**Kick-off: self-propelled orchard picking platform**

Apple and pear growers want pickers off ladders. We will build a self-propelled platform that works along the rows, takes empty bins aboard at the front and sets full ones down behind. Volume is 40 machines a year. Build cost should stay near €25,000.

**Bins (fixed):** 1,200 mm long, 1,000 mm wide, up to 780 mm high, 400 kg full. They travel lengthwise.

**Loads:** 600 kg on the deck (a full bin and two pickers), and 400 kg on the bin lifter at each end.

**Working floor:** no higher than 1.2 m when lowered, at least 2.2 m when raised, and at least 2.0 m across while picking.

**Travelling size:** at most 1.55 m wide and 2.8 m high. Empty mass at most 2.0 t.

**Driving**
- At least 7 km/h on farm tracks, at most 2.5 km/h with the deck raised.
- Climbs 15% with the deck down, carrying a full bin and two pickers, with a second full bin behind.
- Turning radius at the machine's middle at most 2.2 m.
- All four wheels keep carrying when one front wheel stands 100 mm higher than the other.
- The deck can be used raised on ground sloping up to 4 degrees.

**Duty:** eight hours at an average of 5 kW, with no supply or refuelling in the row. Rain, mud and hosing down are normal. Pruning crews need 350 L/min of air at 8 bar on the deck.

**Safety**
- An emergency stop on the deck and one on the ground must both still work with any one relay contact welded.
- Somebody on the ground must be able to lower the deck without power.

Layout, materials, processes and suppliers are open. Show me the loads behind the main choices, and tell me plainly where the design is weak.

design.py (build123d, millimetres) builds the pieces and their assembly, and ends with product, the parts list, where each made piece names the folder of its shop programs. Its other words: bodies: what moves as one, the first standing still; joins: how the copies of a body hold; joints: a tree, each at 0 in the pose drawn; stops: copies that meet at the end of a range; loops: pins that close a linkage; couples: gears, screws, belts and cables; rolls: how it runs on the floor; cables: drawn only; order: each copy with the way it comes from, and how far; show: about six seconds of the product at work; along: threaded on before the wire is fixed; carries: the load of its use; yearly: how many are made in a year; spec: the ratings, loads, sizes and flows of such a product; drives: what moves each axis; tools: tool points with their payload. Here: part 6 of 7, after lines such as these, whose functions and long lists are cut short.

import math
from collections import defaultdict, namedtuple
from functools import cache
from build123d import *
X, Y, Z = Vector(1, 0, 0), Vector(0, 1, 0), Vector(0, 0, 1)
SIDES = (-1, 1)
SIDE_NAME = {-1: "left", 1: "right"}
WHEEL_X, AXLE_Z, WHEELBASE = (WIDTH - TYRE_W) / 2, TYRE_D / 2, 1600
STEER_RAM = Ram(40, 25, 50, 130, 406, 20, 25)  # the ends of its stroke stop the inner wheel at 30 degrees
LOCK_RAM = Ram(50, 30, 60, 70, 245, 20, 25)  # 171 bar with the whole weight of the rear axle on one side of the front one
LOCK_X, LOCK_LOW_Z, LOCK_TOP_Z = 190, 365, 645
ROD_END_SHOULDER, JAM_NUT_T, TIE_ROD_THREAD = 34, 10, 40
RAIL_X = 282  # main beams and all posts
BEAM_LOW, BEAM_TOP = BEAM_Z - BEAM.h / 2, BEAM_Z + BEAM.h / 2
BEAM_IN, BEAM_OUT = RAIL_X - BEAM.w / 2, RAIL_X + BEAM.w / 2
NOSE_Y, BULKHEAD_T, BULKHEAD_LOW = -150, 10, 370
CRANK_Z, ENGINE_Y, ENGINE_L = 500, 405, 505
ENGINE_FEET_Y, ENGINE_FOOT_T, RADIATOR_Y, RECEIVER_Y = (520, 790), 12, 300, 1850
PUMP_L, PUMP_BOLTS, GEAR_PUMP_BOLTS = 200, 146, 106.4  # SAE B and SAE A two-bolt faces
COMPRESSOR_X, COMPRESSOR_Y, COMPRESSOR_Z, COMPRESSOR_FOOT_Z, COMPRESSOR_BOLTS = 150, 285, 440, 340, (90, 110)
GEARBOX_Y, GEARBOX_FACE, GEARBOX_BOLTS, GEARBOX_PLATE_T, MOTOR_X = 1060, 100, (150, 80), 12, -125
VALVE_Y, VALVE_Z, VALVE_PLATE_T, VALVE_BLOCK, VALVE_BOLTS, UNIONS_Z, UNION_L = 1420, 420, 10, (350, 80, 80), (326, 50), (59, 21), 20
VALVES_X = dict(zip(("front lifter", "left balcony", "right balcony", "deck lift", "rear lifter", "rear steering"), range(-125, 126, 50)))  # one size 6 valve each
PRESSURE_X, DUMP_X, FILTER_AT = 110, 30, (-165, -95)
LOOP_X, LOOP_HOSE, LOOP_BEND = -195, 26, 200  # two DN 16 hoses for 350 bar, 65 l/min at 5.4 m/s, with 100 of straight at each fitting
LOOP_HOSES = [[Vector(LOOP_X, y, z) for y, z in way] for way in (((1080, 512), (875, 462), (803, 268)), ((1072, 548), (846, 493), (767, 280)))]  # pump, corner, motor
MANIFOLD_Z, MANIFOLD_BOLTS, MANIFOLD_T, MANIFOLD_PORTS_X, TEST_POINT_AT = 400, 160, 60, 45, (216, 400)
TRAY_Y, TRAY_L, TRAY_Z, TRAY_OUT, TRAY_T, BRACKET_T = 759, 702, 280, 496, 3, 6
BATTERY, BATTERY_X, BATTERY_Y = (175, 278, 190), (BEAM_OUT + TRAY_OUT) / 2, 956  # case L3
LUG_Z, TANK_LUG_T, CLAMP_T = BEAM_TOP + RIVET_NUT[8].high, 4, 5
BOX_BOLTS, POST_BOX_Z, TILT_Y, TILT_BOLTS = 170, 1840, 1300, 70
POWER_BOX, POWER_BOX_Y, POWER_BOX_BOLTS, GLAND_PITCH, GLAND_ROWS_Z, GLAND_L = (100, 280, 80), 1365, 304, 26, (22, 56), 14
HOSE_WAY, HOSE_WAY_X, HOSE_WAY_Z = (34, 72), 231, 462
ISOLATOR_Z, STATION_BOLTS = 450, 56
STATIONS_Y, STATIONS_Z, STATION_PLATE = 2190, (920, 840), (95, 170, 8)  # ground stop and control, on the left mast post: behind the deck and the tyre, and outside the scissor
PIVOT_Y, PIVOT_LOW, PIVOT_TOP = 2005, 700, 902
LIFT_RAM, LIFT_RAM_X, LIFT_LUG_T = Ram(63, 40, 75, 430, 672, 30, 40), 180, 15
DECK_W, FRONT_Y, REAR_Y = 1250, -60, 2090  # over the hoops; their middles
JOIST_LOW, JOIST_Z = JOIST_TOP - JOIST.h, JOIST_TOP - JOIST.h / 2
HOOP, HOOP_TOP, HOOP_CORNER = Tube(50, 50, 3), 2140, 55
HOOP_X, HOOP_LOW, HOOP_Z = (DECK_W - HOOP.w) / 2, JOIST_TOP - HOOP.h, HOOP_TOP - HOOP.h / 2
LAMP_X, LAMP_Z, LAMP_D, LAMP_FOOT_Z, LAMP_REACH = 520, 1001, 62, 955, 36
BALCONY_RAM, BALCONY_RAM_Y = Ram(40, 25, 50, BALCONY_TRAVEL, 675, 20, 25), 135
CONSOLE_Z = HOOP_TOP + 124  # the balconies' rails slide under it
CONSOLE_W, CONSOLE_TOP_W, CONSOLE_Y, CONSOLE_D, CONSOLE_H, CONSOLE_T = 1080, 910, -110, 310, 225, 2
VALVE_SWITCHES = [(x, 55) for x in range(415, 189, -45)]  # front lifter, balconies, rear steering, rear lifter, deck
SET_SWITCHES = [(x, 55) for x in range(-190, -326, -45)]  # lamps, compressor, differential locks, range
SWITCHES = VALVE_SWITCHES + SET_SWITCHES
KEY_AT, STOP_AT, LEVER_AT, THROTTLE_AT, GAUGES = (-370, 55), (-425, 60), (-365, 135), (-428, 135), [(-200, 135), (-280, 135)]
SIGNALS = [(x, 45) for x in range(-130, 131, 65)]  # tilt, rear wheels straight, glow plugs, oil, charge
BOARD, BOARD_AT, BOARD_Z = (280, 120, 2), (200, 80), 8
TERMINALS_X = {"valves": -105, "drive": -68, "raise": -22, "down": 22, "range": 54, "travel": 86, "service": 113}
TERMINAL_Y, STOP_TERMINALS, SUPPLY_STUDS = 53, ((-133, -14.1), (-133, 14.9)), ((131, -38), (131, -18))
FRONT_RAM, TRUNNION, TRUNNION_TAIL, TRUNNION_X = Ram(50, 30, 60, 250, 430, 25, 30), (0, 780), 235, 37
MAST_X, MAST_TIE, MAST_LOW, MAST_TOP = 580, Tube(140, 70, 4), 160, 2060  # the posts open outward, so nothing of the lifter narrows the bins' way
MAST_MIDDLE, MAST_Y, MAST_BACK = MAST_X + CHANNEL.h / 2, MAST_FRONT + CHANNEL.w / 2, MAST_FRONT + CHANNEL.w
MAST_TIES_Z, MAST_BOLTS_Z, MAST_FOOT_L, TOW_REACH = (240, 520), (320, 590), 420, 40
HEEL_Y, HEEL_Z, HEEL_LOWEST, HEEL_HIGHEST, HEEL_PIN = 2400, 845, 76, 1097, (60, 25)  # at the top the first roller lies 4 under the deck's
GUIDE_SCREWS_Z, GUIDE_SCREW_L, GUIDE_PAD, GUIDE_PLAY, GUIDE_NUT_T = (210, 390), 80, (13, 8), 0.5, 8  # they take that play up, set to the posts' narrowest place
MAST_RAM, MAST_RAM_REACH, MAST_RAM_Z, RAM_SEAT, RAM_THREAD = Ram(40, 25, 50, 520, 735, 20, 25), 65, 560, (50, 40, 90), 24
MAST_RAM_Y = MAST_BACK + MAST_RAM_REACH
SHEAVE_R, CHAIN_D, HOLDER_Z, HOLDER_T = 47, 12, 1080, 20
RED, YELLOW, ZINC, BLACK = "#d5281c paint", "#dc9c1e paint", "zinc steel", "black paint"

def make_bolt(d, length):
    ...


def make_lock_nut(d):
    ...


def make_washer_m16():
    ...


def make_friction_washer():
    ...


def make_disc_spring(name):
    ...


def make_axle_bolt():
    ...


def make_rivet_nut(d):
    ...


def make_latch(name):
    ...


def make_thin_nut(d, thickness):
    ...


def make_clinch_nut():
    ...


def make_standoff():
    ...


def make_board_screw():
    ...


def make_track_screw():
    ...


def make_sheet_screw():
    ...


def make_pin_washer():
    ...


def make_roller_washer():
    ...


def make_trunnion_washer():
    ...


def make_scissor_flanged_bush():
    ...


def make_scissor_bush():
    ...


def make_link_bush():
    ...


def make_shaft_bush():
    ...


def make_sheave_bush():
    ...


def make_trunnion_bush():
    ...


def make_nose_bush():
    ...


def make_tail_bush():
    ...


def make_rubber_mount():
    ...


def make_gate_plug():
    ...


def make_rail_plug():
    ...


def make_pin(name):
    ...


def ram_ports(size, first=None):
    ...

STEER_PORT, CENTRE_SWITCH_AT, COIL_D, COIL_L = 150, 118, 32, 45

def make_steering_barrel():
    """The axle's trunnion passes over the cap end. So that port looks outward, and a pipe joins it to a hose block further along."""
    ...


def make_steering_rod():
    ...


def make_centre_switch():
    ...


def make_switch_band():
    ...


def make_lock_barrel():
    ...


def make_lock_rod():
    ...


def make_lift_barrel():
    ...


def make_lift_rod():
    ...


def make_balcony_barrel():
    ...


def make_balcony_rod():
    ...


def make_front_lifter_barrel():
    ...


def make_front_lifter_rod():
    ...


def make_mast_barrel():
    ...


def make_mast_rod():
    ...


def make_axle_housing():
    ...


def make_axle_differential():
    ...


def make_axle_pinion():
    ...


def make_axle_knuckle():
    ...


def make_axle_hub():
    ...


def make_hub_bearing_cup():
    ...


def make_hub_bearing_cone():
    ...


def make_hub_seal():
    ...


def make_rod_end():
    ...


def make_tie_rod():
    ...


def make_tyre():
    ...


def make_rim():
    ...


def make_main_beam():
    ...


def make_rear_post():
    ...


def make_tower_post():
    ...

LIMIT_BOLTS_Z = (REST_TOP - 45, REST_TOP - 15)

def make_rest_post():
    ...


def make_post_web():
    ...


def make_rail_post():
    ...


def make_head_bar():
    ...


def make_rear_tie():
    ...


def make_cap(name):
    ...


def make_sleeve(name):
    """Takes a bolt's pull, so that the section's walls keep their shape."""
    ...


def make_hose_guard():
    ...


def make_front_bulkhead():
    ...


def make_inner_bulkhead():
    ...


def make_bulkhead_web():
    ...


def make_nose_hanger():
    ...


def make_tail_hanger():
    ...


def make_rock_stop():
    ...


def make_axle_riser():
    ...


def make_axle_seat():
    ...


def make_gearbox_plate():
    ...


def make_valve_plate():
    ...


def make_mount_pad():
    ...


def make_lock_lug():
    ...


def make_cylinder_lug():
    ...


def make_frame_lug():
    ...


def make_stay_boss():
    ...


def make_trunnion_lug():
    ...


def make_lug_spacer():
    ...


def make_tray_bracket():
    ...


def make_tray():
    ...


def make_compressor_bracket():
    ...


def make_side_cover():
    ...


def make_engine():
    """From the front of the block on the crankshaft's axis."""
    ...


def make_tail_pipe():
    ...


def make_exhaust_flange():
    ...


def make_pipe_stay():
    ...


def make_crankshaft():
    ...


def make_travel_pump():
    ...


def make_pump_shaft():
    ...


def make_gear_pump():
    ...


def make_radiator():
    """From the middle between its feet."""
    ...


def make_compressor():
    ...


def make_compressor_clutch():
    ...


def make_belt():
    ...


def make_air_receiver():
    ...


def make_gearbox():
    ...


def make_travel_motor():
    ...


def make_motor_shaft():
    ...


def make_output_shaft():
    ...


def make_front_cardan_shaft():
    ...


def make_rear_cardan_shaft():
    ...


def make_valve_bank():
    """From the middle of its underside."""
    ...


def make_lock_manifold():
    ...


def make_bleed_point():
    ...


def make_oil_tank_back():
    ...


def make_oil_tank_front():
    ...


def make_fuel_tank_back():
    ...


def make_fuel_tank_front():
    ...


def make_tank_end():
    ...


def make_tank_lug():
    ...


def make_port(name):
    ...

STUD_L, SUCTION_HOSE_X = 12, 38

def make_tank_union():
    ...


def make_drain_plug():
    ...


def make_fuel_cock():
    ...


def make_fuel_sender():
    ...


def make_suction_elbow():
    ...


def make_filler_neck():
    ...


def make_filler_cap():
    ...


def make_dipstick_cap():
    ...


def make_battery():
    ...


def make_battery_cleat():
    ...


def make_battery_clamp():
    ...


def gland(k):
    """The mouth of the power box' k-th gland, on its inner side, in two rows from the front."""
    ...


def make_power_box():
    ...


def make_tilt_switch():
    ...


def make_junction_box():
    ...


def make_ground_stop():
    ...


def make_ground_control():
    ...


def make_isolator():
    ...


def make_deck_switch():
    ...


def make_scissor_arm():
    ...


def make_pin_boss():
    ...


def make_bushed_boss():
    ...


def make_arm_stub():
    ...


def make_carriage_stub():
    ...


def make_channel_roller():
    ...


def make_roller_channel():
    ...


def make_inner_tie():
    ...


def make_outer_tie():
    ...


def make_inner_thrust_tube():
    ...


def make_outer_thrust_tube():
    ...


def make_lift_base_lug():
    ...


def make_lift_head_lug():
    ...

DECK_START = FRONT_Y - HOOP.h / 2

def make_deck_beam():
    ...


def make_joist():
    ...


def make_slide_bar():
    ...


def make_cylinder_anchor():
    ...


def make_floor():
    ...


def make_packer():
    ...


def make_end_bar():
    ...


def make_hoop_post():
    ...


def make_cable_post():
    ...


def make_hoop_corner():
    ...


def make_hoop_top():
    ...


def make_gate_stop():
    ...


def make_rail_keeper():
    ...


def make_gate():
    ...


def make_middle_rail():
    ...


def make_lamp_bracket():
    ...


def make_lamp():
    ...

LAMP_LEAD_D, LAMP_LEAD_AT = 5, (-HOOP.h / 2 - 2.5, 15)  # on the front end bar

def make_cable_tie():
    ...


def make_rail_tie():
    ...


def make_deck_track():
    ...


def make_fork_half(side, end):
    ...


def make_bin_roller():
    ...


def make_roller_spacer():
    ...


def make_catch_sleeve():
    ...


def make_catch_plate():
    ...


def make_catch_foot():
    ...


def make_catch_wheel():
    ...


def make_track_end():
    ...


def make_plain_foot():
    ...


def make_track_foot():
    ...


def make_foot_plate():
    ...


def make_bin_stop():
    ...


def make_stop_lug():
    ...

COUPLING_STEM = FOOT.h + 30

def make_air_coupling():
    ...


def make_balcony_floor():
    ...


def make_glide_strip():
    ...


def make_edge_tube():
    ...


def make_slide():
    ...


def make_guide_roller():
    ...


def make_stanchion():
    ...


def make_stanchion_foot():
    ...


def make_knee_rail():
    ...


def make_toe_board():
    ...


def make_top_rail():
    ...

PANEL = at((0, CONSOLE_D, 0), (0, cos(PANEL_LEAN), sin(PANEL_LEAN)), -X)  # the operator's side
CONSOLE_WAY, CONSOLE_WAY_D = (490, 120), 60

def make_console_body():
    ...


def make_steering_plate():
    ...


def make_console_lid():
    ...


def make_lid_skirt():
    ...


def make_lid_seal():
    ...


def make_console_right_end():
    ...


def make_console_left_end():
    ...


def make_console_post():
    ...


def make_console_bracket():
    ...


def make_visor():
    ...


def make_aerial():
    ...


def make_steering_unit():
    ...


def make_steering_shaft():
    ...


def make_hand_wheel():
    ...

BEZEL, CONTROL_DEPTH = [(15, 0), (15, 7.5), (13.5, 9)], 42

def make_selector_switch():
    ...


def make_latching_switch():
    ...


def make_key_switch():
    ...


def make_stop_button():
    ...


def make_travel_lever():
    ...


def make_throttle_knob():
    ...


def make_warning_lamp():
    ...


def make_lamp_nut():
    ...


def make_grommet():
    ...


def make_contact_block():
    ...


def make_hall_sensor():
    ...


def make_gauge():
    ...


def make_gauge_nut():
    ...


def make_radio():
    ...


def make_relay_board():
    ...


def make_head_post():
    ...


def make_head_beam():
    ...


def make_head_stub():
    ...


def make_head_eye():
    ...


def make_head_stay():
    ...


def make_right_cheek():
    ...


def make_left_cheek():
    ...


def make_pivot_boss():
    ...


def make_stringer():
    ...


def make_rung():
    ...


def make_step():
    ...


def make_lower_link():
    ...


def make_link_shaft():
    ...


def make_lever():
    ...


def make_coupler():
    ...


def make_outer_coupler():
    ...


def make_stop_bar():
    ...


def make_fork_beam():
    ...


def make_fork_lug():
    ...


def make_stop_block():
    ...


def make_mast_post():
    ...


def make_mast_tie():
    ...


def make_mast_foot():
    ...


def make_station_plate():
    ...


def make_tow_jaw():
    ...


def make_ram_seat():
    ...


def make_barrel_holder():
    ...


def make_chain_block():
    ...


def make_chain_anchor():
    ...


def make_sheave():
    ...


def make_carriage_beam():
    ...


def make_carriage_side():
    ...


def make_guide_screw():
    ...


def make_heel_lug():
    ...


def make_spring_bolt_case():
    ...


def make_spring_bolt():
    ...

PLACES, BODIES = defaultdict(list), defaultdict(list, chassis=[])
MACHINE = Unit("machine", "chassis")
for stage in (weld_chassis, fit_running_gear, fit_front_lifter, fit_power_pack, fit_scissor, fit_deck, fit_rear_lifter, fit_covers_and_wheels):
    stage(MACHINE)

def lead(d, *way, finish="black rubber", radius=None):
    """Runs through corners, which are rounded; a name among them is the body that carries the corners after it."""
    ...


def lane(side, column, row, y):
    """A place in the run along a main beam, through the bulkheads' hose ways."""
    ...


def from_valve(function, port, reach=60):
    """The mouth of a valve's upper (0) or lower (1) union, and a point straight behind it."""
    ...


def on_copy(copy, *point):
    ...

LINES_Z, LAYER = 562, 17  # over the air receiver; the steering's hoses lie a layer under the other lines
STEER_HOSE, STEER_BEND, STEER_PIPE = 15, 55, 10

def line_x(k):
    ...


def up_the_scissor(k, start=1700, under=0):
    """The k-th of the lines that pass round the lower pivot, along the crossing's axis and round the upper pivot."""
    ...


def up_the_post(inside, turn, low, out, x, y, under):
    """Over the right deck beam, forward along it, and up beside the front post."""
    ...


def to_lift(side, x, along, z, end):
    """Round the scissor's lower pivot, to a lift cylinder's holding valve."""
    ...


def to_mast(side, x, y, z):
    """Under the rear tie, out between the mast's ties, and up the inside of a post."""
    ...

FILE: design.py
def lay_hoses():
    for k, s in enumerate(SIDES):
        side, port = SIDE_NAME[s], 1 - k
        under = [(VALVES_X["deck lift"], 1600, 405), (-215, 1640, 405)] if s < 0 else []  # the balconies' hoses
        lead(12, *from_valve("deck lift", port), *under, (s * 232, 1700, 552), *to_lift(s, 232, 0, 42, 12))
        valve = Vector(s * MAST_MIDDLE, MAST_RAM_Y - MAST_RAM.tube / 2 - 6, MAST_RAM_Z + ram_ports(MAST_RAM)[0])
        under = [(VALVES_X["rear lifter"], 1660, 400), (-180, 1680, 400)] if s < 0 else []
        lead(12, *from_valve("rear lifter", port, 100 + 30 * k), *under, lane(s, 0, 0, 1720), lane(s, 0, 0, 1900), *to_mast(s, MAST_X - 7, valve.Y - 10, 380), valve - (s * 8, 0, 8))
        top = MAST_RAM_Z + MAST_RAM.closed + (HEEL_Z - HEEL_LOWEST) / 2 + SHEAVE_R
        lead(CHAIN_D, on_copy(f"Chain anchor-{k + 1}", 0, 0, 30), f"{side} sheave", (valve.X, MAST_RAM_Y - SHEAVE_R, top), (valve.X, MAST_RAM_Y + SHEAVE_R, top),
             "carriage", on_copy(f"Chain anchor-{k + 3}", 0, 0, 30), finish="blackened steel", radius=SHEAVE_R - 0.5)
        valve = on_copy(f"Balcony barrel-{k + 1}", ram_ports(BALCONY_RAM)[0], BALCONY_RAM.tube / 2 + 10, 0)
        for port in (0, 1):
            line, end = 3 - 2 * k + port, valve + X * (13 * port - 6.5)
            lead(12, *from_valve(f"{side} balcony", port, 60 + 25 * port), *up_the_scissor(line), (line_x(line), 1700, JOIST_LOW - 12 - LAYER), (line_x(line), 1400, JOIST_LOW - 12), end + (0, 130, -42), end + (0, 65, -42), end)
        valve = LOCK_TOP_Z - ram_ports(LOCK_RAM)[0]
        lead(12, (s * 70, -215, MANIFOLD_Z + 24), (s * 70, -215, 522), (s * 90, -60, 545), f"{side} lock barrel", (s * 105, 0, valve), (s * (LOCK_X - LOCK_RAM.tube / 2 - 10), 0, valve))
        stem = on_copy(f"Bleed point-{k + 1}", 0, 0, -BULKHEAD_T - 8)
        lead(5, stem, stem + Y * 20, (s * LOCK_X, -100, 480), f"{side} lock barrel", (s * LOCK_X, -70, valve), (s * LOCK_X, -LOCK_RAM.tube / 2, valve))  # bleeds the cylinder
    for port, s in enumerate(SIDES):
        along = ram_ports(FRONT_RAM)[port]
        lead(12, *from_valve("front lifter", port), lane(-1, 1, 3 - port, 1540), lane(-1, 1, 3 - port, 245), (s * 7, 230 + 7 * s, 530), (s * 7, -70, 530), (s * 85, -20 - 55 * port, 610), "front lifter barrel",
             on_copy("Front lifter barrel-1", along, 0, 150), on_copy("Front lifter barrel-1", along, 0, FRONT_RAM.tube / 2 + 10), finish="grey rubber")
        along = ram_ports(STEER_RAM, STEER_PORT)[port]
        mouth, behind = from_valve("rear steering", port, 80)
        lead(12, mouth, behind, "rear steering barrel", on_copy("Steering barrel-2", along, mouth.Z - 240, 0), on_copy("Steering barrel-2", along, 35, 0))

    pump, bank = ENGINE_Y + ENGINE_L + PUMP_L, VALVE_Y - VALVE_BLOCK[1] / 2 - UNION_L
    console, outlet = CONSOLE_Y + CONSOLE_WAY[1], on_copy("Air coupling-1", 0, 0, -COUPLING_STEM)
    head = Vector(FILTER_AT[0], VALVE_Y + FILTER_AT[1], VALVE_Z + 70 + UNION_L)
    sources = [((-20, pump + 120, CRANK_Z + 38), (-20, pump + 120, 610), (-line_x(3), 1500, 610)), (head, (head.X, head.Y, 610), (-line_x(4), 1500, 610))]  # pressure and return
    for row, along in enumerate(ram_ports(STEER_RAM, STEER_PORT)[::-1]):  # the front cylinder's two ends
        sources.append(("front steering barrel", on_copy("Steering barrel-1", along, 35, 0), on_copy("Steering barrel-1", along, 90 + 20 * row, 0), "chassis", (-HOSE_WAY_X - 8, -75 - 10 * row, 375 + 35 * row),
                        lane(-1, 0, row, 10 - 25 * row), lane(-1, 0, row, 1590 - 70 * row), (-HOSE_WAY_X, 1610 - 60 * row, 545), (-line_x(5 + row), 1660 - 60 * row, 600 - 20 * row)))
    for k, source in enumerate(sources):  # to the steering unit
        joint_at, step = (line_x(3 + k), 1930, JOIST_LOW - 12), (STEER_PIPE + 1) * k
        lead(STEER_HOSE, *source, *up_the_scissor(3 + k, 1760, LAYER), joint_at, radius=STEER_BEND)
        outer, front = divmod(k, 2)  # two by two behind the post, and so into the console
        x, y, port = HOOP_X + HOOP.w / 2 + 7, -45 - step, Vector(41, 124 - 32 * front, 2348 + 34 * outer)
        out, back = (STEER_PIPE + 1) * outer, 9 - (STEER_PIPE + 1) * front
        lead(STEER_PIPE, "deck", joint_at, (joint_at[0], 1900, joint_at[2]), *up_the_post(joint_at[0], 1760 + step, 925 - step, 479, x, y, HOOP_LOW - 24), (x, y, 1340 + step), (x, back, 1390 + 3 * step),
             (614 + out, back, 1450 + 3 * step), (614 + out, back, 2179 + out / 2), (570 + out / 2, back, 2222 + out), (CONSOLE_WAY[0] - 6 + out, back, 2222 + out), (CONSOLE_WAY[0] - 6 + out, back, port.Z),
             (155 - 20 * front, back, port.Z), port + X * (80 - 20 * front), port, finish=BLACK)
    lead(8, (-line_x(0), RECEIVER_Y - 60, 515), *up_the_scissor(0, RECEIVER_Y - 60), (line_x(0), outlet.Y + 26, JOIST_LOW - 12 - LAYER), outlet + (0, 26, -65), outlet + Y * 26, outlet)  # air for the shears
    lead(20, (44, pump + 45, CRANK_Z), (PRESSURE_X, pump + 45, CRANK_Z), (PRESSURE_X, bank - 70, VALVE_Z + VALVE_BLOCK[2] / 2), (PRESSURE_X, bank, VALVE_Z + VALVE_BLOCK[2] / 2))  # pressure
    cooler, home, charge, leak_off = (on_copy(f"Tank union-{k}", 0, 0, 20) for k in range(1, 5))
    filtered, suction = Vector(FILTER_AT[0] - 20, VALVE_Y + FILTER_AT[1] - 40 - UNION_L, VALVE_Z + 45), on_copy("Suction elbow-1", 40, 0, SUCTION_HOSE_X)
    lead(26, filtered, (filtered.X, 1130, filtered.Z), (-148, 1000, 455), (-148, 920, 365), (-148, home.Y, home.Z), home)  # return
    lead(42, suction, (suction.X + 8, pump + 81, suction.Z), (-44, pump + 81, CRANK_Z))  # suction: 43 l/min at 0.9 m/s
    lead(14, charge, (-235, charge.Y, charge.Z), (-195, 975, 352), (-103, 975, 352), (-103, 975, 470), (-56, 975, 470))  # suction of the charge pump
    lead(10, (-42, 925, CRANK_Z - 66), (-42, 925, AXLE_Z), (MOTOR_X + 50, 925, AXLE_Z))  # case oil, from the pump through the motor and the cooler to the tank
    lead(10, (MOTOR_X, GEARBOX_Y - 220, AXLE_Z), (MOTOR_X, 700, AXLE_Z), (-150, 600, 320), (-150, 372, 320), (-150, 372, 600), (-150, RADIATOR_Y + 28, 600))
    lead(14, (-190, RADIATOR_Y + 28, 600), (-190, 385, 600), (-200, 385, 380), (-200, cooler.Y, cooler.Z), cooler)
    lead(8, (56, 945, 470), (85, 945, 470), (85, 945, 320), (85, GEARBOX_Y - 70, 320))  # charge pressure to the gearbox's valves
    lead(8, (56, 975, 470), lane(1, 0, 2, 975), lane(1, 0, 2, -215), (150, -215, MANIFOLD_Z), (92, -215, MANIFOLD_Z))  # and through the lock manifold to the cooler
    lead(8, (-92, -215, MANIFOLD_Z), (-150, -215, MANIFOLD_Z), lane(-1, 0, 2, -215), lane(-1, 0, 2, 200), (-190, 205, 620), (-190, RADIATOR_Y - 28, 620))
    lead(8, (100, GEARBOX_Y - 70, 262), (100, 700, 262), (100, 400, 240), "front axle", (100, 220, 262), (100, 76, 262))  # differential locks
    lead(8, (100, GEARBOX_Y + 70, 262), (100, WHEELBASE - 76, 262))
    for way in LOOP_HOSES:  # closed loop
        lead(LOOP_HOSE, *way, radius=LOOP_BEND)
    for tail in (on_copy("Fuel cock-1", 0, 0, 44), leak_off):  # fuel
        lead(14, tail, (185, tail.Y, tail.Z), (185, tail.Y, 480), (120, tail.Y, 480))
    for x, z, engine in ((-175, 830, (-95, 470, 760)), (190, 605, (120, 470, 605))):  # coolant
        lead(18, (x, RADIATOR_Y + 28, z), (x, *engine[1:]), engine)
    lead(10, (COMPRESSOR_X - 40, COMPRESSOR_Y, 546), (55, COMPRESSOR_Y, 546), (55, COMPRESSOR_Y, 335), (55, 440, 335), (130, 520, 335), (130, 900, 335), lane(1, 1, 0, 985), lane(1, 1, 0, 1560),
         (195, 1640, 410), (195, RECEIVER_Y - 88, 410))  # air

def lay_cables():
    post = [Vector(BATTERY_X - BATTERY[0] / 2 + 25, BATTERY_Y + s * (BATTERY[1] / 2 - 28), TRAY_Z + TRAY_T + BATTERY[2] - 1) for s in SIDES]
    box, flank = Vector(RAIL_X, POWER_BOX_Y, LUG_Z), BEAM_OUT + 6  # on the beam's side, cables are clear of a steered tyre
    feed, home = (box + (s * 32, POWER_BOX[1] / 2 + GLAND_L, POWER_BOX[2] / 2) for s in (1, -1))
    isolator = Vector(BEAM_OUT + 15, PIVOT_Y - 32, ISOLATOR_Z)
    halt, control = (Vector(-MAST_X - STATION_PLATE[2] - 14, STATIONS_Y - 32, z) for z in STATIONS_Z)
    on_tie = MAST_TIES_Z[1] + MAST_TIE.h / 2 + 4

    def to_station(mouth, x, y):
        """Along the upper mast tie, and up ahead of the post."""
        return (x, y, on_tie), (mouth.X, y, on_tie), (mouth.X, y, mouth.Z), mouth

    lead(10, post[1], post[1] + Z * 45, (flank + 14, 1150, 505), (flank, 1250, 482), (flank, 1890, 482), isolator + Z * 12, finish="red plastic")
    lead(10, isolator - Z * 12, (flank, 1890, 468), (flank, 1260, 468), (flank + 30, 1160, 500), (flank + 14, 1100, 550), (flank + 14, 1030, 565), (140, 980, 610), (140, ENGINE_Y + 445, 610), finish="red plastic")  # starter
    lead(10, post[0], post[0] + Z * 110, (200, 845, 560), (160, 860, 545))  # earth, on the flywheel housing
    lead(6, (240, 765, 566), (240, 735, 566), (RAIL_X, 735, 566), (RAIL_X, 735, BEAM_TOP))  # strap from the engine to the frame
    lead(8, post[0], post[0] + (20, 0, 75), (360, 1200, 545), (345, home.Y + 45, 590), (home.X, home.Y + 45, 575), home)
    lead(8, isolator + X * 22, (flank, 1890, 496), (flank, 1660, 496), (flank + 2, feed.Y + 90, 530), feed + Y * 30, feed, finish="red plastic")

    def branch(d, k, x, *way):
        mouth = box + gland(k)
        lead(d, mouth, (x, mouth.Y, mouth.Z), *way)

    branch(6, 0, 150, (150, 1235, 330), (80, 1200, 330), (80, GEARBOX_Y + 70, 330))  # gearbox valves and slow-range switch
    branch(6, 1, 196, (160, 1120, 590), (160, 1015, 590), (80, 1015, 590))  # pump control and swash-plate switch
    branch(6, 2, 196, (196, 1200, 545), (236, 1120, 545), (236, 420, 545), (215, 365, 500), (COMPRESSOR_X + 25, 365, COMPRESSOR_Z + 16))  # compressor clutch
    branch(10, 3, 184, (184, 1200, 580), (212, 1120, 582), (212, 600, 582), (200, 480, 650), (120, 480, 650))  # engine: starter solenoid, glow plugs, run solenoid, throttle, alternator and switches
    branch(6, 4, 196, (196, 1200, 556), (236, 1120, 582), (236, 400, 582), (100, 397, 725), (45, 385, 725))  # fan
    branch(6, 5, 196, (196, 1200, 582), (244, 1120, 590), (244, 420, 590), (236, 340, 610), (236, 200, 610), (232, 70, 800), (247, 60, LIMIT_BOLTS_Z[0] - 5), (247, 15, LIMIT_BOLTS_Z[0] - 5))  # deck switch
    for k, s in zip((6, 7), SIDES):  # lock valves
        z = 596 + 4 * s
        branch(6, k, 196, (196, 1200, z), (226, 1120, z), (226, 240, z), (s * LOCK_X, 130, 600), f"{SIDE_NAME[s]} lock barrel", (s * LOCK_X, 70, 570), (s * LOCK_X, LOCK_RAM.tube / 2, 570))
    sender = on_copy("Fuel sender-1", 0, 0, 13)
    branch(6, 8, 196, (196, 1200, 566), (244, 1120, 582), (244, 660, 582), (330, 640, 625), sender + Y * 60, sender + Y * 11)
    branch(6, 9, 170, (150, TILT_Y, 630), (-215, TILT_Y, 630), (-215, TILT_Y, 545), (22 - RAIL_X, TILT_Y, 545))  # tilt switch
    branch(10, 10, 184, (VALVES_X["rear steering"] + 23, VALVE_Y - 20, VALVE_Z + VALVE_BLOCK[2] + 30))  # valve bank
    branch(14, 11, -line_x(5), *up_the_scissor(5), (line_x(5), 2000, JOIST_LOW - 12 - LAYER), (165, 1950, JOIST_LOW - 12 - LAYER), *up_the_post(165, 1815, 872, 483, 646, -62, 942), (646, -62, POST_BOX_Z - 75))  # harness
    branch(6, 12, 196, (190, 1620, 550), (100, 1700, 520), (100, RECEIVER_Y - 75, 502))  # pressure switch
    branch(6, 14, 196, (180, 1600, 535), (70, 1690, 500), "rear steering barrel", on_copy("Centre switch-1", 0, 200, 0), on_copy("Centre switch-1", 0, STEER_RAM.tube / 2 + 12, 0))
    for k, mouth, z, run in ((13, halt, 482, 2112), (15, control, 496, 2120)):
        y = 1400 + 12 * k
        branch(6, k, 196, (196, y, 630), (-flank, y, 630), (-flank, y + 90, z), (-flank, 2010, z), (-flank - 18, 2050, z + 60), *to_station(mouth, -flank - 18, run))
    coil = (LIFT_RAM.tube + COIL_D - 4) / 2
    for k, s in enumerate(SIDES):
        across = [(196, 1590, 620), (-244, 1620, 620)] if s < 0 else [(196, 1560, 565)]
        branch(6, 17 + 2 * k, 196, *across, (s * 244, 1720, 552), *to_lift(s, 244, 25, coil, COIL_D / 2))  # holding valves of the deck, and their pull cables
        lead(5, *to_station(control - X * (20 + 6 * s), s * 234, 2132 + 4 * s)[::-1], (s * 234, 2040, 552), *to_lift(s, 252, 45, coil, COIL_D / 2), finish="grey plastic")
        valve = on_copy(f"Mast barrel-{k + 1}", ram_ports(MAST_RAM)[0] + 30, (MAST_RAM.tube + COIL_D - 4) / 2, -s * COIL_D / 2)
        across = [(196, 1610, 608), (-225, 1645, 608)] if s < 0 else [(196, 1560, 520)]
        branch(6, 16 + 2 * k, 196, *across, lane(s, -0.5, 1, 1730), lane(s, -0.5, 1, 1900), *to_mast(s, MAST_X - 4, MAST_BACK + 8, 392), valve - (s * 13, 10, 25), valve)  # holding valves and load switches of the rear lifter

    console, board = CONSOLE_Y + CONSOLE_WAY[1], Vector(BOARD_AT[0], CONSOLE_Y + BOARD_AT[1], CONSOLE_Z + BOARD_Z + BOARD[2] + 4)
    fork = board + (195, -28, 20)
    lead(12, "deck", (645, FRONT_Y, POST_BOX_Z + 75), (645, FRONT_Y, 2228), (640, console + 12, 2224), (CONSOLE_WAY[0] - 12, console + 12, 2222), (CONSOLE_WAY[0] - 12, console + 12, 2309), fork + (25, 50, 10), fork)
    for stud in SUPPLY_STUDS:  # its two 10 mm2 cores
        lead(6, "deck", fork, board + (*stud, 6) + X * 30, board + (*stud, 6))
    lamp, y, z = DECK_START - LAMP_REACH + 22, FRONT_Y + LAMP_LEAD_AT[0], HOOP_LOW + HOOP.h / 2 + LAMP_LEAD_AT[1]
    for s in SIDES:
        x = 646 + 3 * s
        run = [(640, y - 6, z + 18), (600, y - 6, z), (LAMP_X + 40, y - 4, LAMP_Z)] if s > 0 else [(640, y, z + 18), (600, y, z), (25 - LAMP_X, y, z)]
        lead(LAMP_LEAD_D, "deck", (x, FRONT_Y - 16, POST_BOX_Z - 75), (x, FRONT_Y - 16, 1500), (642, -86 - 3 * s, 1300), *run, (s * LAMP_X + 12, lamp - 2, LAMP_Z + 10))
    terminals = {name: board + (x, TERMINAL_Y + 5, 0) for name, x in TERMINALS_X.items()}
    service = terminals["service"]

    def behind_panel(spot, depth, aside=0):
        return (Pos(0, CONSOLE_Y, CONSOLE_Z) * PANEL * Pos(spot[0] + aside, spot[1], -CONSOLE_T - depth)).position

    served = {"valves": VALVE_SWITCHES[-3], "drive": SET_SWITCHES[2], "raise": VALVE_SWITCHES[-1], "down": VALVE_SWITCHES[-2], "range": SET_SWITCHES[3], "travel": LEVER_AT, "service": SET_SWITCHES[0]}
    for k, (name, spot) in enumerate(served.items()):  # each terminal's cores, with those of its senders, which go on in the loom
        lead(5, "deck", terminals[name], terminals[name] + (0, 22 + 5 * k, 12), behind_panel(spot, 75) + Z * (6 + 3 * k), behind_panel(spot, CONTROL_DEPTH))
    for s, spot in zip(SIDES, STOP_TERMINALS):  # both stop channels, on through the key and down the harness to the ground stop
        terminal = board + (*spot, 0) - X * 5
        lead(5, "deck", terminal, terminal + (-22 + 4 * s, 0, 6), (terminal.X - 10 + 4 * s, board.Y + 110 - 8 * s, board.Z + 40), behind_panel(STOP_AT, 80, 6 * s) + Z * 25, behind_panel(STOP_AT, CONTROL_DEPTH, 6 * s))
    for a, b in ((STOP_AT, KEY_AT), (KEY_AT, SWITCHES[-1]), (LEVER_AT, THROTTLE_AT)):
        lead(5, "deck", behind_panel(a, CONTROL_DEPTH), behind_panel(a, 62), behind_panel(b, 62), behind_panel(b, CONTROL_DEPTH))
    lead(3, "deck", service, service + (0, 30, 34), behind_panel(SIGNALS[0], 72) + Z * 16, behind_panel(SIGNALS[0], CONTROL_DEPTH))  # feed of the warning lamps
    row = sorted(SWITCHES + SIGNALS)
    for a, b in zip(row, row[1:]):  # the loom, from one switch or lamp to the next
        lead(3, "deck", behind_panel(a, CONTROL_DEPTH, 6), behind_panel(a, 58, 6), behind_panel(b, 58, -6), behind_panel(b, CONTROL_DEPTH, -6))
    for spot, aside, y in ((row[0], -8, 8), (THROTTLE_AT, -8, 16)):  # the cores to the valves and senders; those to the pump's amplifier and the throttle
        lead(6, "deck", behind_panel(spot, CONTROL_DEPTH, aside), behind_panel(spot, 75, aside), (CONSOLE_WAY[0] + 8, console + y, 2324), (CONSOLE_WAY[0] + 8, console + y, 2240),
             (630 + y, console + y, 2240), (630 + y, FRONT_Y - 16, 2240), (630 + y, FRONT_Y - 16, POST_BOX_Z + 75))
    for gauge, spot in zip(GAUGES, (row[3], row[1])):
        lead(3, "deck", behind_panel(spot, CONTROL_DEPTH), behind_panel(spot, 70), behind_panel(gauge, 70), behind_panel(gauge, 50 - CONSOLE_T))
    lead(5, "deck", service, service + (0, 25, 25), board + (-300, 80, 20), on_copy("Radio-1", -40, 0, -150), on_copy("Radio-1", -40, 0, -110))
    lead(4, "deck", on_copy("Aerial-1", 0, 0, -12), on_copy("Aerial-1", 0, 0, -50), on_copy("Radio-1", -70, 10, -150), on_copy("Radio-1", -70, 10, -110))


lay_hoses()
lay_cables()


if __name__ == "__main__":
    assembly = Compound(children=[
        *[place * make_washer_m16() for place in PLACES["Washer M16"]],  # Washer M16
        *[place * make_thin_nut(20, JAM_NUT_T) for place in PLACES["Jam nut"]],  # Jam nut
        *[place * make_thin_nut(16, GUIDE_NUT_T) for place in PLACES["Guide nut"]],  # Guide nut
        *[place * make_clinch_nut() for place in PLACES["Clinch nut"]],  # Clinch nut
        *[place * make_standoff() for place in PLACES["Standoff"]],  # Standoff
        *[place * make_board_screw() for place in PLACES["Board screw"]],  # Board screw
        *[place * make_track_screw() for place in PLACES["Track screw"]],  # Track screw
        *[place * make_sheet_screw() for place in PLACES["Sheet screw"]],  # Sheet screw
        *[place * make_friction_washer() for place in PLACES["Friction washer"]],  # Friction washer
        *[place * make_disc_spring("Disc spring") for place in PLACES["Disc spring"]],  # Disc spring
        *[place * make_disc_spring("Rail spring") for place in PLACES["Rail spring"]],  # Rail spring
        *[place * make_axle_bolt() for place in PLACES["Axle bolt"]],  # Axle bolt
        *[place * make_rivet_nut(5) for place in PLACES["Rivet nut M5"]],  # Rivet nut M5
        *[place * make_rivet_nut(6) for place in PLACES["Rivet nut M6"]],  # Rivet nut M6
        *[place * make_rivet_nut(8) for place in PLACES["Rivet nut M8"]],  # Rivet nut M8
        *[place * make_latch("Fork latch") for place in PLACES["Fork latch"]],  # Fork latch
        *[place * make_latch("Deck prop") for place in PLACES["Deck prop"]],  # Deck prop
        *[place * make_latch("Catch pin") for place in PLACES["Catch pin"]],  # Catch pin
        *[place * make_pin_washer() for place in PLACES["Pin washer"]],  # Pin washer
        *[place * make_roller_washer() for place in PLACES["Roller washer"]],  # Roller washer
        *[place * make_trunnion_washer() for place in PLACES["Trunnion washer"]],  # Trunnion washer
        *[place * make_scissor_flanged_bush() for place in PLACES["Scissor flanged bush"]],  # Scissor flanged bush
        *[place * make_scissor_bush() for place in PLACES["Scissor bush"]],  # Scissor bush
        *[place * make_link_bush() for place in PLACES["Link bush"]],  # Link bush
        *[place * make_shaft_bush() for place in PLACES["Shaft bush"]],  # Shaft bush
        *[place * make_sheave_bush() for place in PLACES["Sheave bush"]],  # Sheave bush
        *[place * make_trunnion_bush() for place in PLACES["Trunnion bush"]],  # Trunnion bush
        *[place * make_nose_bush() for place in PLACES["Nose bush"]],  # Nose bush
        *[place * make_tail_bush() for place in PLACES["Tail bush"]],  # Tail bush
        *[place * make_rubber_mount() for place in PLACES["Rubber mount"]],  # Rubber mount
        *[place * make_gate_plug() for place in PLACES["Gate plug"]],  # Gate plug
        *[place * make_rail_plug() for place in PLACES["Rail plug"]],  # Rail plug
        *[place * make_pin("Clevis pin") for place in PLACES["Clevis pin"]],  # Clevis pin
        *[place * make_pin("Steering pin") for place in PLACES["Steering pin"]],  # Steering pin
        *[place * make_pin("Tie pin") for place in PLACES["Tie pin"]],  # Tie pin
        *[place * make_pin("Scissor pin") for place in PLACES["Scissor pin"]],  # Scissor pin
        *[place * make_pin("Lift pin") for place in PLACES["Lift pin"]],  # Lift pin
        *[place * make_pin("Lever pin") for place in PLACES["Lever pin"]],  # Lever pin
        *[place * make_pin("Ladder pin") for place in PLACES["Ladder pin"]],  # Ladder pin
        *[place * make_pin("Link pin") for place in PLACES["Link pin"]],  # Link pin
        *[place * make_pin("Fork pin") for place in PLACES["Fork pin"]],  # Fork pin
        *[place * make_pin("Heel pin") for place in PLACES["Heel pin"]],  # Heel pin
        *[place * make_steering_barrel() for place in PLACES["Steering barrel"]],  # Steering barrel
        *[place * make_steering_rod() for place in PLACES["Steering rod"]],  # Steering rod
        *[place * make_centre_switch() for place in PLACES["Centre switch"]],  # Centre switch
        *[place * make_switch_band() for place in PLACES["Switch band"]],  # Switch band
        *[place * make_lock_barrel() for place in PLACES["Lock barrel"]],  # Lock barrel
        *[place * make_lock_rod() for place in PLACES["Lock rod"]],  # Lock rod
        *[place * make_lift_barrel() for place in PLACES["Lift barrel"]],  # Lift barrel
        *[place * make_lift_rod() for place in PLACES["Lift rod"]],  # Lift rod
        *[place * make_balcony_barrel() for place in PLACES["Balcony barrel"]],  # Balcony barrel
        *[place * make_balcony_rod() for place in PLACES["Balcony rod"]],  # Balcony rod
        *[place * make_front_lifter_barrel() for place in PLACES["Front lifter barrel"]],  # Front lifter barrel
        *[place * make_front_lifter_rod() for place in PLACES["Front lifter rod"]],  # Front lifter rod
        *[place * make_mast_barrel() for place in PLACES["Mast barrel"]],  # Mast barrel
        *[place * make_mast_rod() for place in PLACES["Mast rod"]],  # Mast rod
        *[place * make_axle_housing() for place in PLACES["Axle housing"]],  # Axle housing
        *[place * make_axle_differential() for place in PLACES["Axle differential"]],  # Axle differential
        *[place * make_axle_pinion() for place in PLACES["Axle pinion"]],  # Axle pinion
        *[place * make_axle_knuckle() for place in PLACES["Axle knuckle"]],  # Axle knuckle
        *[place * make_axle_hub() for place in PLACES["Axle hub"]],  # Axle hub
        *[place * make_hub_bearing_cup() for place in PLACES["Hub bearing cup"]],  # Hub bearing cup
        *[place * make_hub_bearing_cone() for place in PLACES["Hub bearing cone"]],  # Hub bearing cone
        *[place * make_hub_seal() for place in PLACES["Hub seal"]],  # Hub seal
        *[place * make_rod_end() for place in PLACES["Rod end"]],  # Rod end
        *[place * make_tie_rod() for place in PLACES["Tie rod"]],  # Tie rod
        *[place * make_tyre() for place in PLACES["Tyre"]],  # Tyre
        *[place * make_rim() for place in PLACES["Rim"]],  # Rim
        *[place * make_main_beam() for place in PLACES["Main beam"]],  # Main beam
        *[place * make_rear_post() for place in PLACES["Rear post"]],  # Rear post
        *[place * make_tower_post() for place in PLACES["Tower post"]],  # Tower post
        *[place * make_rest_post() for place in PLACES["Rest post"]],  # Rest post
        *[place * make_post_web() for place in PLACES["Post web"]],  # Post web
        *[place * make_rail_post() for place in PLACES["Rail post"]],  # Rail post
        *[place * make_head_bar() for place in PLACES["Head bar"]],  # Head bar
        *[place * make_rear_tie() for place in PLACES["Rear tie"]],  # Rear tie
        *[place * make_cap("Post cap") for place in PLACES["Post cap"]],  # Post cap
        *[place * make_cap("Arm cap") for place in PLACES["Arm cap"]],  # Arm cap
        *[place * make_cap("Bar cap") for place in PLACES["Bar cap"]],  # Bar cap
        *[place * make_cap("Head post cap") for place in PLACES["Head post cap"]],  # Head post cap
        *[place * make_cap("Beam cap") for place in PLACES["Beam cap"]],  # Beam cap
        *[place * make_cap("Head cap") for place in PLACES["Head cap"]],  # Head cap
        *[place * make_cap("Tie cap") for place in PLACES["Tie cap"]],  # Tie cap
        *[place * make_cap("Hoop cap") for place in PLACES["Hoop cap"]],  # Hoop cap
        *[place * make_cap("Mast cap") for place in PLACES["Mast cap"]],  # Mast cap
        *[place * make_sleeve("Tower sleeve") for place in PLACES["Tower sleeve"]],  # Tower sleeve
        *[place * make_sleeve("Rear post sleeve") for place in PLACES["Rear post sleeve"]],  # Rear post sleeve
        *[place * make_sleeve("Head post sleeve") for place in PLACES["Head post sleeve"]],  # Head post sleeve
        *[place * make_sleeve("Head beam sleeve") for place in PLACES["Head beam sleeve"]],  # Head beam sleeve
        *[place * make_sleeve("Head stub sleeve") for place in PLACES["Head stub sleeve"]],  # Head stub sleeve
        *[place * make_sleeve("Pivot sleeve") for place in PLACES["Pivot sleeve"]],  # Pivot sleeve
        *[place * make_sleeve("Gate sleeve") for place in PLACES["Gate sleeve"]],  # Gate sleeve
        *[place * make_sleeve("Stop sleeve") for place in PLACES["Stop sleeve"]],  # Stop sleeve
        *[place * make_hose_guard() for place in PLACES["Hose guard"]],  # Hose guard
        *[place * make_front_bulkhead() for place in PLACES["Front bulkhead"]],  # Front bulkhead
        *[place * make_inner_bulkhead() for place in PLACES["Inner bulkhead"]],  # Inner bulkhead
        *[place * make_bulkhead_web() for place in PLACES["Bulkhead web"]],  # Bulkhead web
        *[place * make_nose_hanger() for place in PLACES["Nose hanger"]],  # Nose hanger
        *[place * make_tail_hanger() for place in PLACES["Tail hanger"]],  # Tail hanger
        *[place * make_rock_stop() for place in PLACES["Rock stop"]],  # Rock stop
        *[place * make_axle_riser() for place in PLACES["Axle riser"]],  # Axle riser
        *[place * make_axle_seat() for place in PLACES["Axle seat"]],  # Axle seat
        *[place * make_gearbox_plate() for place in PLACES["Gearbox plate"]],  # Gearbox plate
        *[place * make_valve_plate() for place in PLACES["Valve plate"]],  # Valve plate
        *[place * make_mount_pad() for place in PLACES["Mount pad"]],  # Mount pad
        *[place * make_lock_lug() for place in PLACES["Lock lug"]],  # Lock lug
        *[place * make_cylinder_lug() for place in PLACES["Cylinder lug"]],  # Cylinder lug
        *[place * make_frame_lug() for place in PLACES["Frame lug"]],  # Frame lug
        *[place * make_stay_boss() for place in PLACES["Stay boss"]],  # Stay boss
        *[place * make_trunnion_lug() for place in PLACES["Trunnion lug"]],  # Trunnion lug
        *[place * make_lug_spacer() for place in PLACES["Lug spacer"]],  # Lug spacer
        *[place * make_tray_bracket() for place in PLACES["Tray bracket"]],  # Tray bracket
        *[place * make_tray() for place in PLACES["Tray"]],  # Tray
        *[place * make_compressor_bracket() for place in PLACES["Compressor bracket"]],  # Compressor bracket
        *[place * make_side_cover() for place in PLACES["Side cover"]],  # Side cover
        *[place * make_engine() for place in PLACES["Engine"]],  # Engine
        *[place * make_tail_pipe() for place in PLACES["Tail pipe"]],  # Tail pipe
        *[place * make_exhaust_flange() for place in PLACES["Exhaust flange"]],  # Exhaust flange
        *[place * make_pipe_stay() for place in PLACES["Pipe stay"]],  # Pipe stay
        *[place * make_crankshaft() for place in PLACES["Crankshaft"]],  # Crankshaft
        *[place * make_travel_pump() for place in PLACES["Travel pump"]],  # Travel pump
        *[place * make_pump_shaft() for place in PLACES["Pump shaft"]],  # Pump shaft
        *[place * make_gear_pump() for place in PLACES["Gear pump"]],  # Gear pump
        *[place * make_radiator() for place in PLACES["Radiator"]],  # Radiator
        *[place * make_compressor() for place in PLACES["Compressor"]],  # Compressor
        *[place * make_compressor_clutch() for place in PLACES["Compressor clutch"]],  # Compressor clutch
        *[place * make_belt() for place in PLACES["Belt"]],  # Belt
        *[place * make_air_receiver() for place in PLACES["Air receiver"]],  # Air receiver
        *[place * make_gearbox() for place in PLACES["Gearbox"]],  # Gearbox
        *[place * make_travel_motor() for place in PLACES["Travel motor"]],  # Travel motor
        *[place * make_motor_shaft() for place in PLACES["Motor shaft"]],  # Motor shaft
        *[place * make_output_shaft() for place in PLACES["Output shaft"]],  # Output shaft
        *[place * make_front_cardan_shaft() for place in PLACES["Front cardan shaft"]],  # Front cardan shaft
        *[place * make_rear_cardan_shaft() for place in PLACES["Rear cardan shaft"]],  # Rear cardan shaft
        *[place * make_valve_bank() for place in PLACES["Valve bank"]],  # Valve bank
        *[place * make_lock_manifold() for place in PLACES["Lock manifold"]],  # Lock manifold
        *[place * make_bleed_point() for place in PLACES["Bleed point"]],  # Bleed point
        *[place * make_oil_tank_back() for place in PLACES["Oil tank back"]],  # Oil tank back
        *[place * make_oil_tank_front() for place in PLACES["Oil tank front"]],  # Oil tank front
        *[place * make_fuel_tank_back() for place in PLACES["Fuel tank back"]],  # Fuel tank back
        *[place * make_fuel_tank_front() for place in PLACES["Fuel tank front"]],  # Fuel tank front
        *[place * make_tank_end() for place in PLACES["Tank end"]],  # Tank end
        *[place * make_tank_lug() for place in PLACES["Tank lug"]],  # Tank lug
        *[place * make_port("Tank port") for place in PLACES["Tank port"]],  # Tank port
        *[place * make_port("Suction port") for place in PLACES["Suction port"]],  # Suction port
        *[place * make_port("Drain port") for place in PLACES["Drain port"]],  # Drain port
        *[place * make_tank_union() for place in PLACES["Tank union"]],  # Tank union
        *[place * make_drain_plug() for place in PLACES["Drain plug"]],  # Drain plug
        *[place * make_fuel_cock() for place in PLACES["Fuel cock"]],  # Fuel cock
        *[place * make_fuel_sender() for place in PLACES["Fuel sender"]],  # Fuel sender
        *[place * make_suction_elbow() for place in PLACES["Suction elbow"]],  # Suction elbow
        *[place * make_filler_neck() for place in PLACES["Filler neck"]],  # Filler neck
        *[place * make_filler_cap() for place in PLACES["Filler cap"]],  # Filler cap
        *[place * make_dipstick_cap() for place in PLACES["Dipstick cap"]],  # Dipstick cap
        *[place * make_battery() for place in PLACES["Battery"]],  # Battery
        *[place * make_battery_cleat() for place in PLACES["Battery cleat"]],  # Battery cleat
        *[place * make_battery_clamp() for place in PLACES["Battery clamp"]],  # Battery clamp
        *[place * make_power_box() for place in PLACES["Power box"]],  # Power box
        *[place * make_tilt_switch() for place in PLACES["Tilt switch"]],  # Tilt switch
        *[place * make_junction_box() for place in PLACES["Junction box"]],  # Junction box
        *[place * make_ground_stop() for place in PLACES["Ground stop"]],  # Ground stop
        *[place * make_ground_control() for place in PLACES["Ground control"]],  # Ground control
        *[place * make_isolator() for place in PLACES["Isolator"]],  # Isolator
        *[place * make_deck_switch() for place in PLACES["Deck switch"]],  # Deck switch
        *[place * make_scissor_arm() for place in PLACES["Scissor arm"]],  # Scissor arm
        *[place * make_pin_boss() for place in PLACES["Pin boss"]],  # Pin boss
        *[place * make_bushed_boss() for place in PLACES["Bushed boss"]],  # Bushed boss
        *[place * make_arm_stub() for place in PLACES["Arm stub"]],  # Arm stub
        *[place * make_carriage_stub() for place in PLACES["Carriage stub"]],  # Carriage stub
        *[place * make_channel_roller() for place in PLACES["Channel roller"]],  # Channel roller
        *[place * make_roller_channel() for place in PLACES["Roller channel"]],  # Roller channel
        *[place * make_inner_tie() for place in PLACES["Inner tie"]],  # Inner tie
        *[place * make_outer_tie() for place in PLACES["Outer tie"]],  # Outer tie
        *[place * make_inner_thrust_tube() for place in PLACES["Inner thrust tube"]],  # Inner thrust tube
        *[place * make_outer_thrust_tube() for place in PLACES["Outer thrust tube"]],  # Outer thrust tube
        *[place * make_lift_base_lug() for place in PLACES["Lift base lug"]],  # Lift base lug
        *[place * make_lift_head_lug() for place in PLACES["Lift head lug"]],  # Lift head lug
        *[place * make_deck_beam() for place in PLACES["Deck beam"]],  # Deck beam
        *[place * make_joist() for place in PLACES["Joist"]],  # Joist
        *[place * make_slide_bar() for place in PLACES["Slide bar"]],  # Slide bar
        *[place * make_cylinder_anchor() for place in PLACES["Cylinder anchor"]],  # Cylinder anchor
        *[place * make_floor() for place in PLACES["Floor"]],  # Floor
        *[place * make_packer() for place in PLACES["Packer"]],  # Packer
        *[place * make_end_bar() for place in PLACES["End bar"]],  # End bar
        *[place * make_hoop_post() for place in PLACES["Hoop post"]],  # Hoop post
        *[place * make_cable_post() for place in PLACES["Cable post"]],  # Cable post
        *[place * make_hoop_corner() for place in PLACES["Hoop corner"]],  # Hoop corner
        *[place * make_hoop_top() for place in PLACES["Hoop top"]],  # Hoop top
        *[place * make_gate_stop() for place in PLACES["Gate stop"]],  # Gate stop
        *[place * make_rail_keeper() for place in PLACES["Rail keeper"]],  # Rail keeper
        *[place * make_gate() for place in PLACES["Gate"]],  # Gate
        *[place * make_middle_rail() for place in PLACES["Middle rail"]],  # Middle rail
        *[place * make_lamp_bracket() for place in PLACES["Lamp bracket"]],  # Lamp bracket
        *[place * make_lamp() for place in PLACES["Lamp"]],  # Lamp
        *[place * make_cable_tie() for place in PLACES["Cable tie"]],  # Cable tie
        *[place * make_rail_tie() for place in PLACES["Rail tie"]],  # Rail tie
        *[place * make_deck_track() for place in PLACES["Deck track"]],  # Deck track
        *[place * make_fork_half(-1, "Front") for place in PLACES["Front fork left half"]],  # Front fork left half
        *[place * make_fork_half(-1, "Rear") for place in PLACES["Rear fork left half"]],  # Rear fork left half
        *[place * make_fork_half(1, "Front") for place in PLACES["Front fork right half"]],  # Front fork right half
        *[place * make_fork_half(1, "Rear") for place in PLACES["Rear fork right half"]],  # Rear fork right half
        *[place * make_bin_roller() for place in PLACES["White roller"]],  # White roller
        *[place * make_bin_roller() for place in PLACES["Black roller"]],  # Black roller
        *[place * make_roller_spacer() for place in PLACES["Roller spacer"]],  # Roller spacer
        *[place * make_catch_sleeve() for place in PLACES["Catch sleeve"]],  # Catch sleeve
        *[place * make_catch_plate() for place in PLACES["Catch plate"]],  # Catch plate
        *[place * make_catch_foot() for place in PLACES["Catch foot"]],  # Catch foot
        *[place * make_catch_wheel() for place in PLACES["Catch wheel"]],  # Catch wheel
        *[place * make_track_foot() for place in PLACES["Track foot"]],  # Track foot
        *[place * make_track_end() for place in PLACES["Track end"]],  # Track end
        *[place * make_plain_foot() for place in PLACES["Plain foot"]],  # Plain foot
        *[place * make_foot_plate() for place in PLACES["Foot plate"]],  # Foot plate
        *[place * make_bin_stop() for place in PLACES["Bin stop"]],  # Bin stop
        *[place * make_stop_lug() for place in PLACES["Stop lug"]],  # Stop lug
        *[place * make_air_coupling() for place in PLACES["Air coupling"]],  # Air coupling
        *[place * make_balcony_floor() for place in PLACES["Balcony floor"]],  # Balcony floor
        *[place * make_glide_strip() for place in PLACES["Glide strip"]],  # Glide strip
        *[place * make_edge_tube() for place in PLACES["Edge tube"]],  # Edge tube
        *[place * make_slide() for place in PLACES["Slide"]],  # Slide
        *[place * make_guide_roller() for place in PLACES["Guide roller"]],  # Guide roller
        *[place * make_stanchion() for place in PLACES["Stanchion"]],  # Stanchion
        *[place * make_stanchion_foot() for place in PLACES["Stanchion foot"]],  # Stanchion foot
        *[place * make_knee_rail() for place in PLACES["Knee rail"]],  # Knee rail
        *[place * make_toe_board() for place in PLACES["Toe board"]],  # Toe board
        *[place * make_top_rail() for place in PLACES["Top rail"]],  # Top rail
        *[place * make_console_body() for place in PLACES["Console body"]],  # Console body
        *[place * make_steering_plate() for place in PLACES["Steering plate"]],  # Steering plate
        *[place * make_console_lid() for place in PLACES["Console lid"]],  # Console lid
        *[place * make_lid_skirt() for place in PLACES["Lid skirt"]],  # Lid skirt
        *[place * make_lid_seal() for place in PLACES["Lid seal"]],  # Lid seal
        *[place * make_console_right_end() for place in PLACES["Console right end"]],  # Console right end
        *[place * make_console_left_end() for place in PLACES["Console left end"]],  # Console left end
        *[place * make_console_post() for place in PLACES["Console post"]],  # Console post
        *[place * make_console_bracket() for place in PLACES["Console bracket"]],  # Console bracket
        *[place * make_visor() for place in PLACES["Visor"]],  # Visor
        *[place * make_aerial() for place in PLACES["Aerial"]],  # Aerial
        *[place * make_steering_unit() for place in PLACES["Steering unit"]],  # Steering unit
        *[place * make_steering_shaft() for place in PLACES["Steering shaft"]],  # Steering shaft
        *[place * make_hand_wheel() for place in PLACES["Hand wheel"]],  # Hand wheel
        *[place * make_selector_switch() for place in PLACES["Selector switch"]],  # Selector switch
        *[place * make_latching_switch() for place in PLACES["Latching switch"]],  # Latching switch

        *[place * make_key_switch() for place in PLACES["Key switch"]],  # Key switch
        *[place * make_stop_button() for place in PLACES["Stop button"]],  # Stop button
        *[place * make_travel_lever() for place in PLACES["Travel lever"]],  # Travel lever
        *[place * make_throttle_knob() for place in PLACES["Throttle knob"]],  # Throttle knob
        *[place * make_warning_lamp() for place in PLACES["Warning lamp"]],  # Warning lamp
        *[place * make_lamp_nut() for place in PLACES["Lamp nut"]],  # Lamp nut
        *[place * make_grommet() for place in PLACES["Grommet"]],  # Grommet
        *[place * make_contact_block() for place in PLACES["Contact block"]],  # Contact block
        *[place * make_hall_sensor() for place in PLACES["Hall sensor"]],  # Hall sensor
        *[place * make_gauge() for place in PLACES["Gauge"]],  # Gauge
        *[place * make_gauge_nut() for place in PLACES["Gauge nut"]],  # Gauge nut
        *[place * make_radio() for place in PLACES["Radio"]],  # Radio
        *[place * make_relay_board() for place in PLACES["Relay board"]],  # Relay board
        *[place * make_head_post() for place in PLACES["Head post"]],  # Head post
        *[place * make_head_beam() for place in PLACES["Head beam"]],  # Head beam
        *[place * make_head_stub() for place in PLACES["Head stub"]],  # Head stub
        *[place * make_head_eye() for place in PLACES["Head eye"]],  # Head eye
        *[place * make_head_stay() for place in PLACES["Head stay"]],  # Head stay
        *[place * make_right_cheek() for place in PLACES["Right cheek"]],  # Right cheek
        *[place * make_left_cheek() for place in PLACES["Left cheek"]],  # Left cheek
        *[place * make_pivot_boss() for place in PLACES["Pivot boss"]],  # Pivot boss
        *[place * make_stringer() for place in PLACES["Stringer"]],  # Stringer
        *[place * make_rung() for place in PLACES["Rung"]],  # Rung
        *[place * make_step() for place in PLACES["Step"]],  # Step
        *[place * make_lower_link() for place in PLACES["Lower link"]],  # Lower link
        *[place * make_link_shaft() for place in PLACES["Link shaft"]],  # Link shaft
        *[place * make_lever() for place in PLACES["Lever"]],  # Lever
        *[place * make_coupler() for place in PLACES["Coupler"]],  # Coupler
        *[place * make_outer_coupler() for place in PLACES["Outer coupler"]],  # Outer coupler
        *[place * make_stop_bar() for place in PLACES["Stop bar"]],  # Stop bar
        *[place * make_fork_beam() for place in PLACES["Fork beam"]],  # Fork beam
        *[place * make_fork_lug() for place in PLACES["Fork lug"]],  # Fork lug
        *[place * make_stop_block() for place in PLACES["Stop block"]],  # Stop block
        *[place * make_mast_post() for place in PLACES["Mast post"]],  # Mast post
        *[place * make_mast_tie() for place in PLACES["Mast tie"]],  # Mast tie
        *[place * make_mast_foot() for place in PLACES["Mast foot"]],  # Mast foot
        *[place * make_station_plate() for place in PLACES["Station plate"]],  # Station plate
        *[place * make_tow_jaw() for place in PLACES["Tow jaw"]],  # Tow jaw
        *[place * make_ram_seat() for place in PLACES["Ram seat"]],  # Ram seat
        *[place * make_barrel_holder() for place in PLACES["Barrel holder"]],  # Barrel holder
        *[place * make_chain_block() for place in PLACES["Chain block"]],  # Chain block
        *[place * make_chain_anchor() for place in PLACES["Chain anchor"]],  # Chain anchor
        *[place * make_sheave() for place in PLACES["Sheave"]],  # Sheave
        *[place * make_carriage_beam() for place in PLACES["Carriage beam"]],  # Carriage beam
        *[place * make_carriage_side() for place in PLACES["Carriage side"]],  # Carriage side
        *[place * make_guide_screw() for place in PLACES["Guide screw"]],  # Guide screw
        *[place * make_heel_lug() for place in PLACES["Heel lug"]],  # Heel lug
        *[place * make_spring_bolt_case() for place in PLACES["Spring bolt case"]],  # Spring bolt case
        *[place * make_spring_bolt() for place in PLACES["Spring bolt"]],  # Spring bolt
        *[place * make_lock_nut(16) for place in PLACES["Lock nut M16"]],  # Lock nut M16
        *[place * make_bolt(16, 60) for place in PLACES["Bolt M16x60"]],  # Bolt M16x60
        *[place * make_bolt(8, 80) for place in PLACES["Bolt M8x80"]],  # Bolt M8x80
        *[place * make_bolt(12, 35) for place in PLACES["Bolt M12x35"]],  # Bolt M12x35
        *[place * make_bolt(12, 30) for place in PLACES["Bolt M12x30"]],  # Bolt M12x30
        *[place * make_bolt(8, 20) for place in PLACES["Bolt M8x20"]],  # Bolt M8x20
        *[place * make_bolt(12, 20) for place in PLACES["Bolt M12x20"]],  # Bolt M12x20
        *[place * make_bolt(12, 120) for place in PLACES["Bolt M12x120"]],  # Bolt M12x120
        *[place * make_lock_nut(12) for place in PLACES["Lock nut M12"]],  # Lock nut M12
        *[place * make_bolt(16, 90) for place in PLACES["Bolt M16x90"]],  # Bolt M16x90
        *[place * make_bolt(16, 140) for place in PLACES["Bolt M16x140"]],  # Bolt M16x140
        *[place * make_bolt(16, 35) for place in PLACES["Bolt M16x35"]],  # Bolt M16x35
        *[place * make_bolt(12, 110) for place in PLACES["Bolt M12x110"]],  # Bolt M12x110
        *[place * make_bolt(12, 70) for place in PLACES["Bolt M12x70"]],  # Bolt M12x70
        *[place * make_lock_nut(20) for place in PLACES["Lock nut M20"]],  # Lock nut M20
        *[place * make_lock_nut(8) for place in PLACES["Lock nut M8"]],  # Lock nut M8
        *[place * make_bolt(16, 80) for place in PLACES["Bolt M16x80"]],  # Bolt M16x80
        *[place * make_bolt(8, 90) for place in PLACES["Bolt M8x90"]],  # Bolt M8x90
        *[place * make_bolt(10, 25) for place in PLACES["Bolt M10x25"]],  # Bolt M10x25
        *[place * make_bolt(10, 20) for place in PLACES["Bolt M10x20"]],  # Bolt M10x20
        *[place * make_bolt(8, 25) for place in PLACES["Bolt M8x25"]],  # Bolt M8x25
        *[place * make_bolt(5, 20) for place in PLACES["Bolt M5x20"]],  # Bolt M5x20
        *[place * make_bolt(10, 16) for place in PLACES["Bolt M10x16"]],  # Bolt M10x16
        *[place * make_bolt(6, 25) for place in PLACES["Bolt M6x25"]],  # Bolt M6x25
        *[place * make_bolt(6, 12) for place in PLACES["Bolt M6x12"]],  # Bolt M6x12
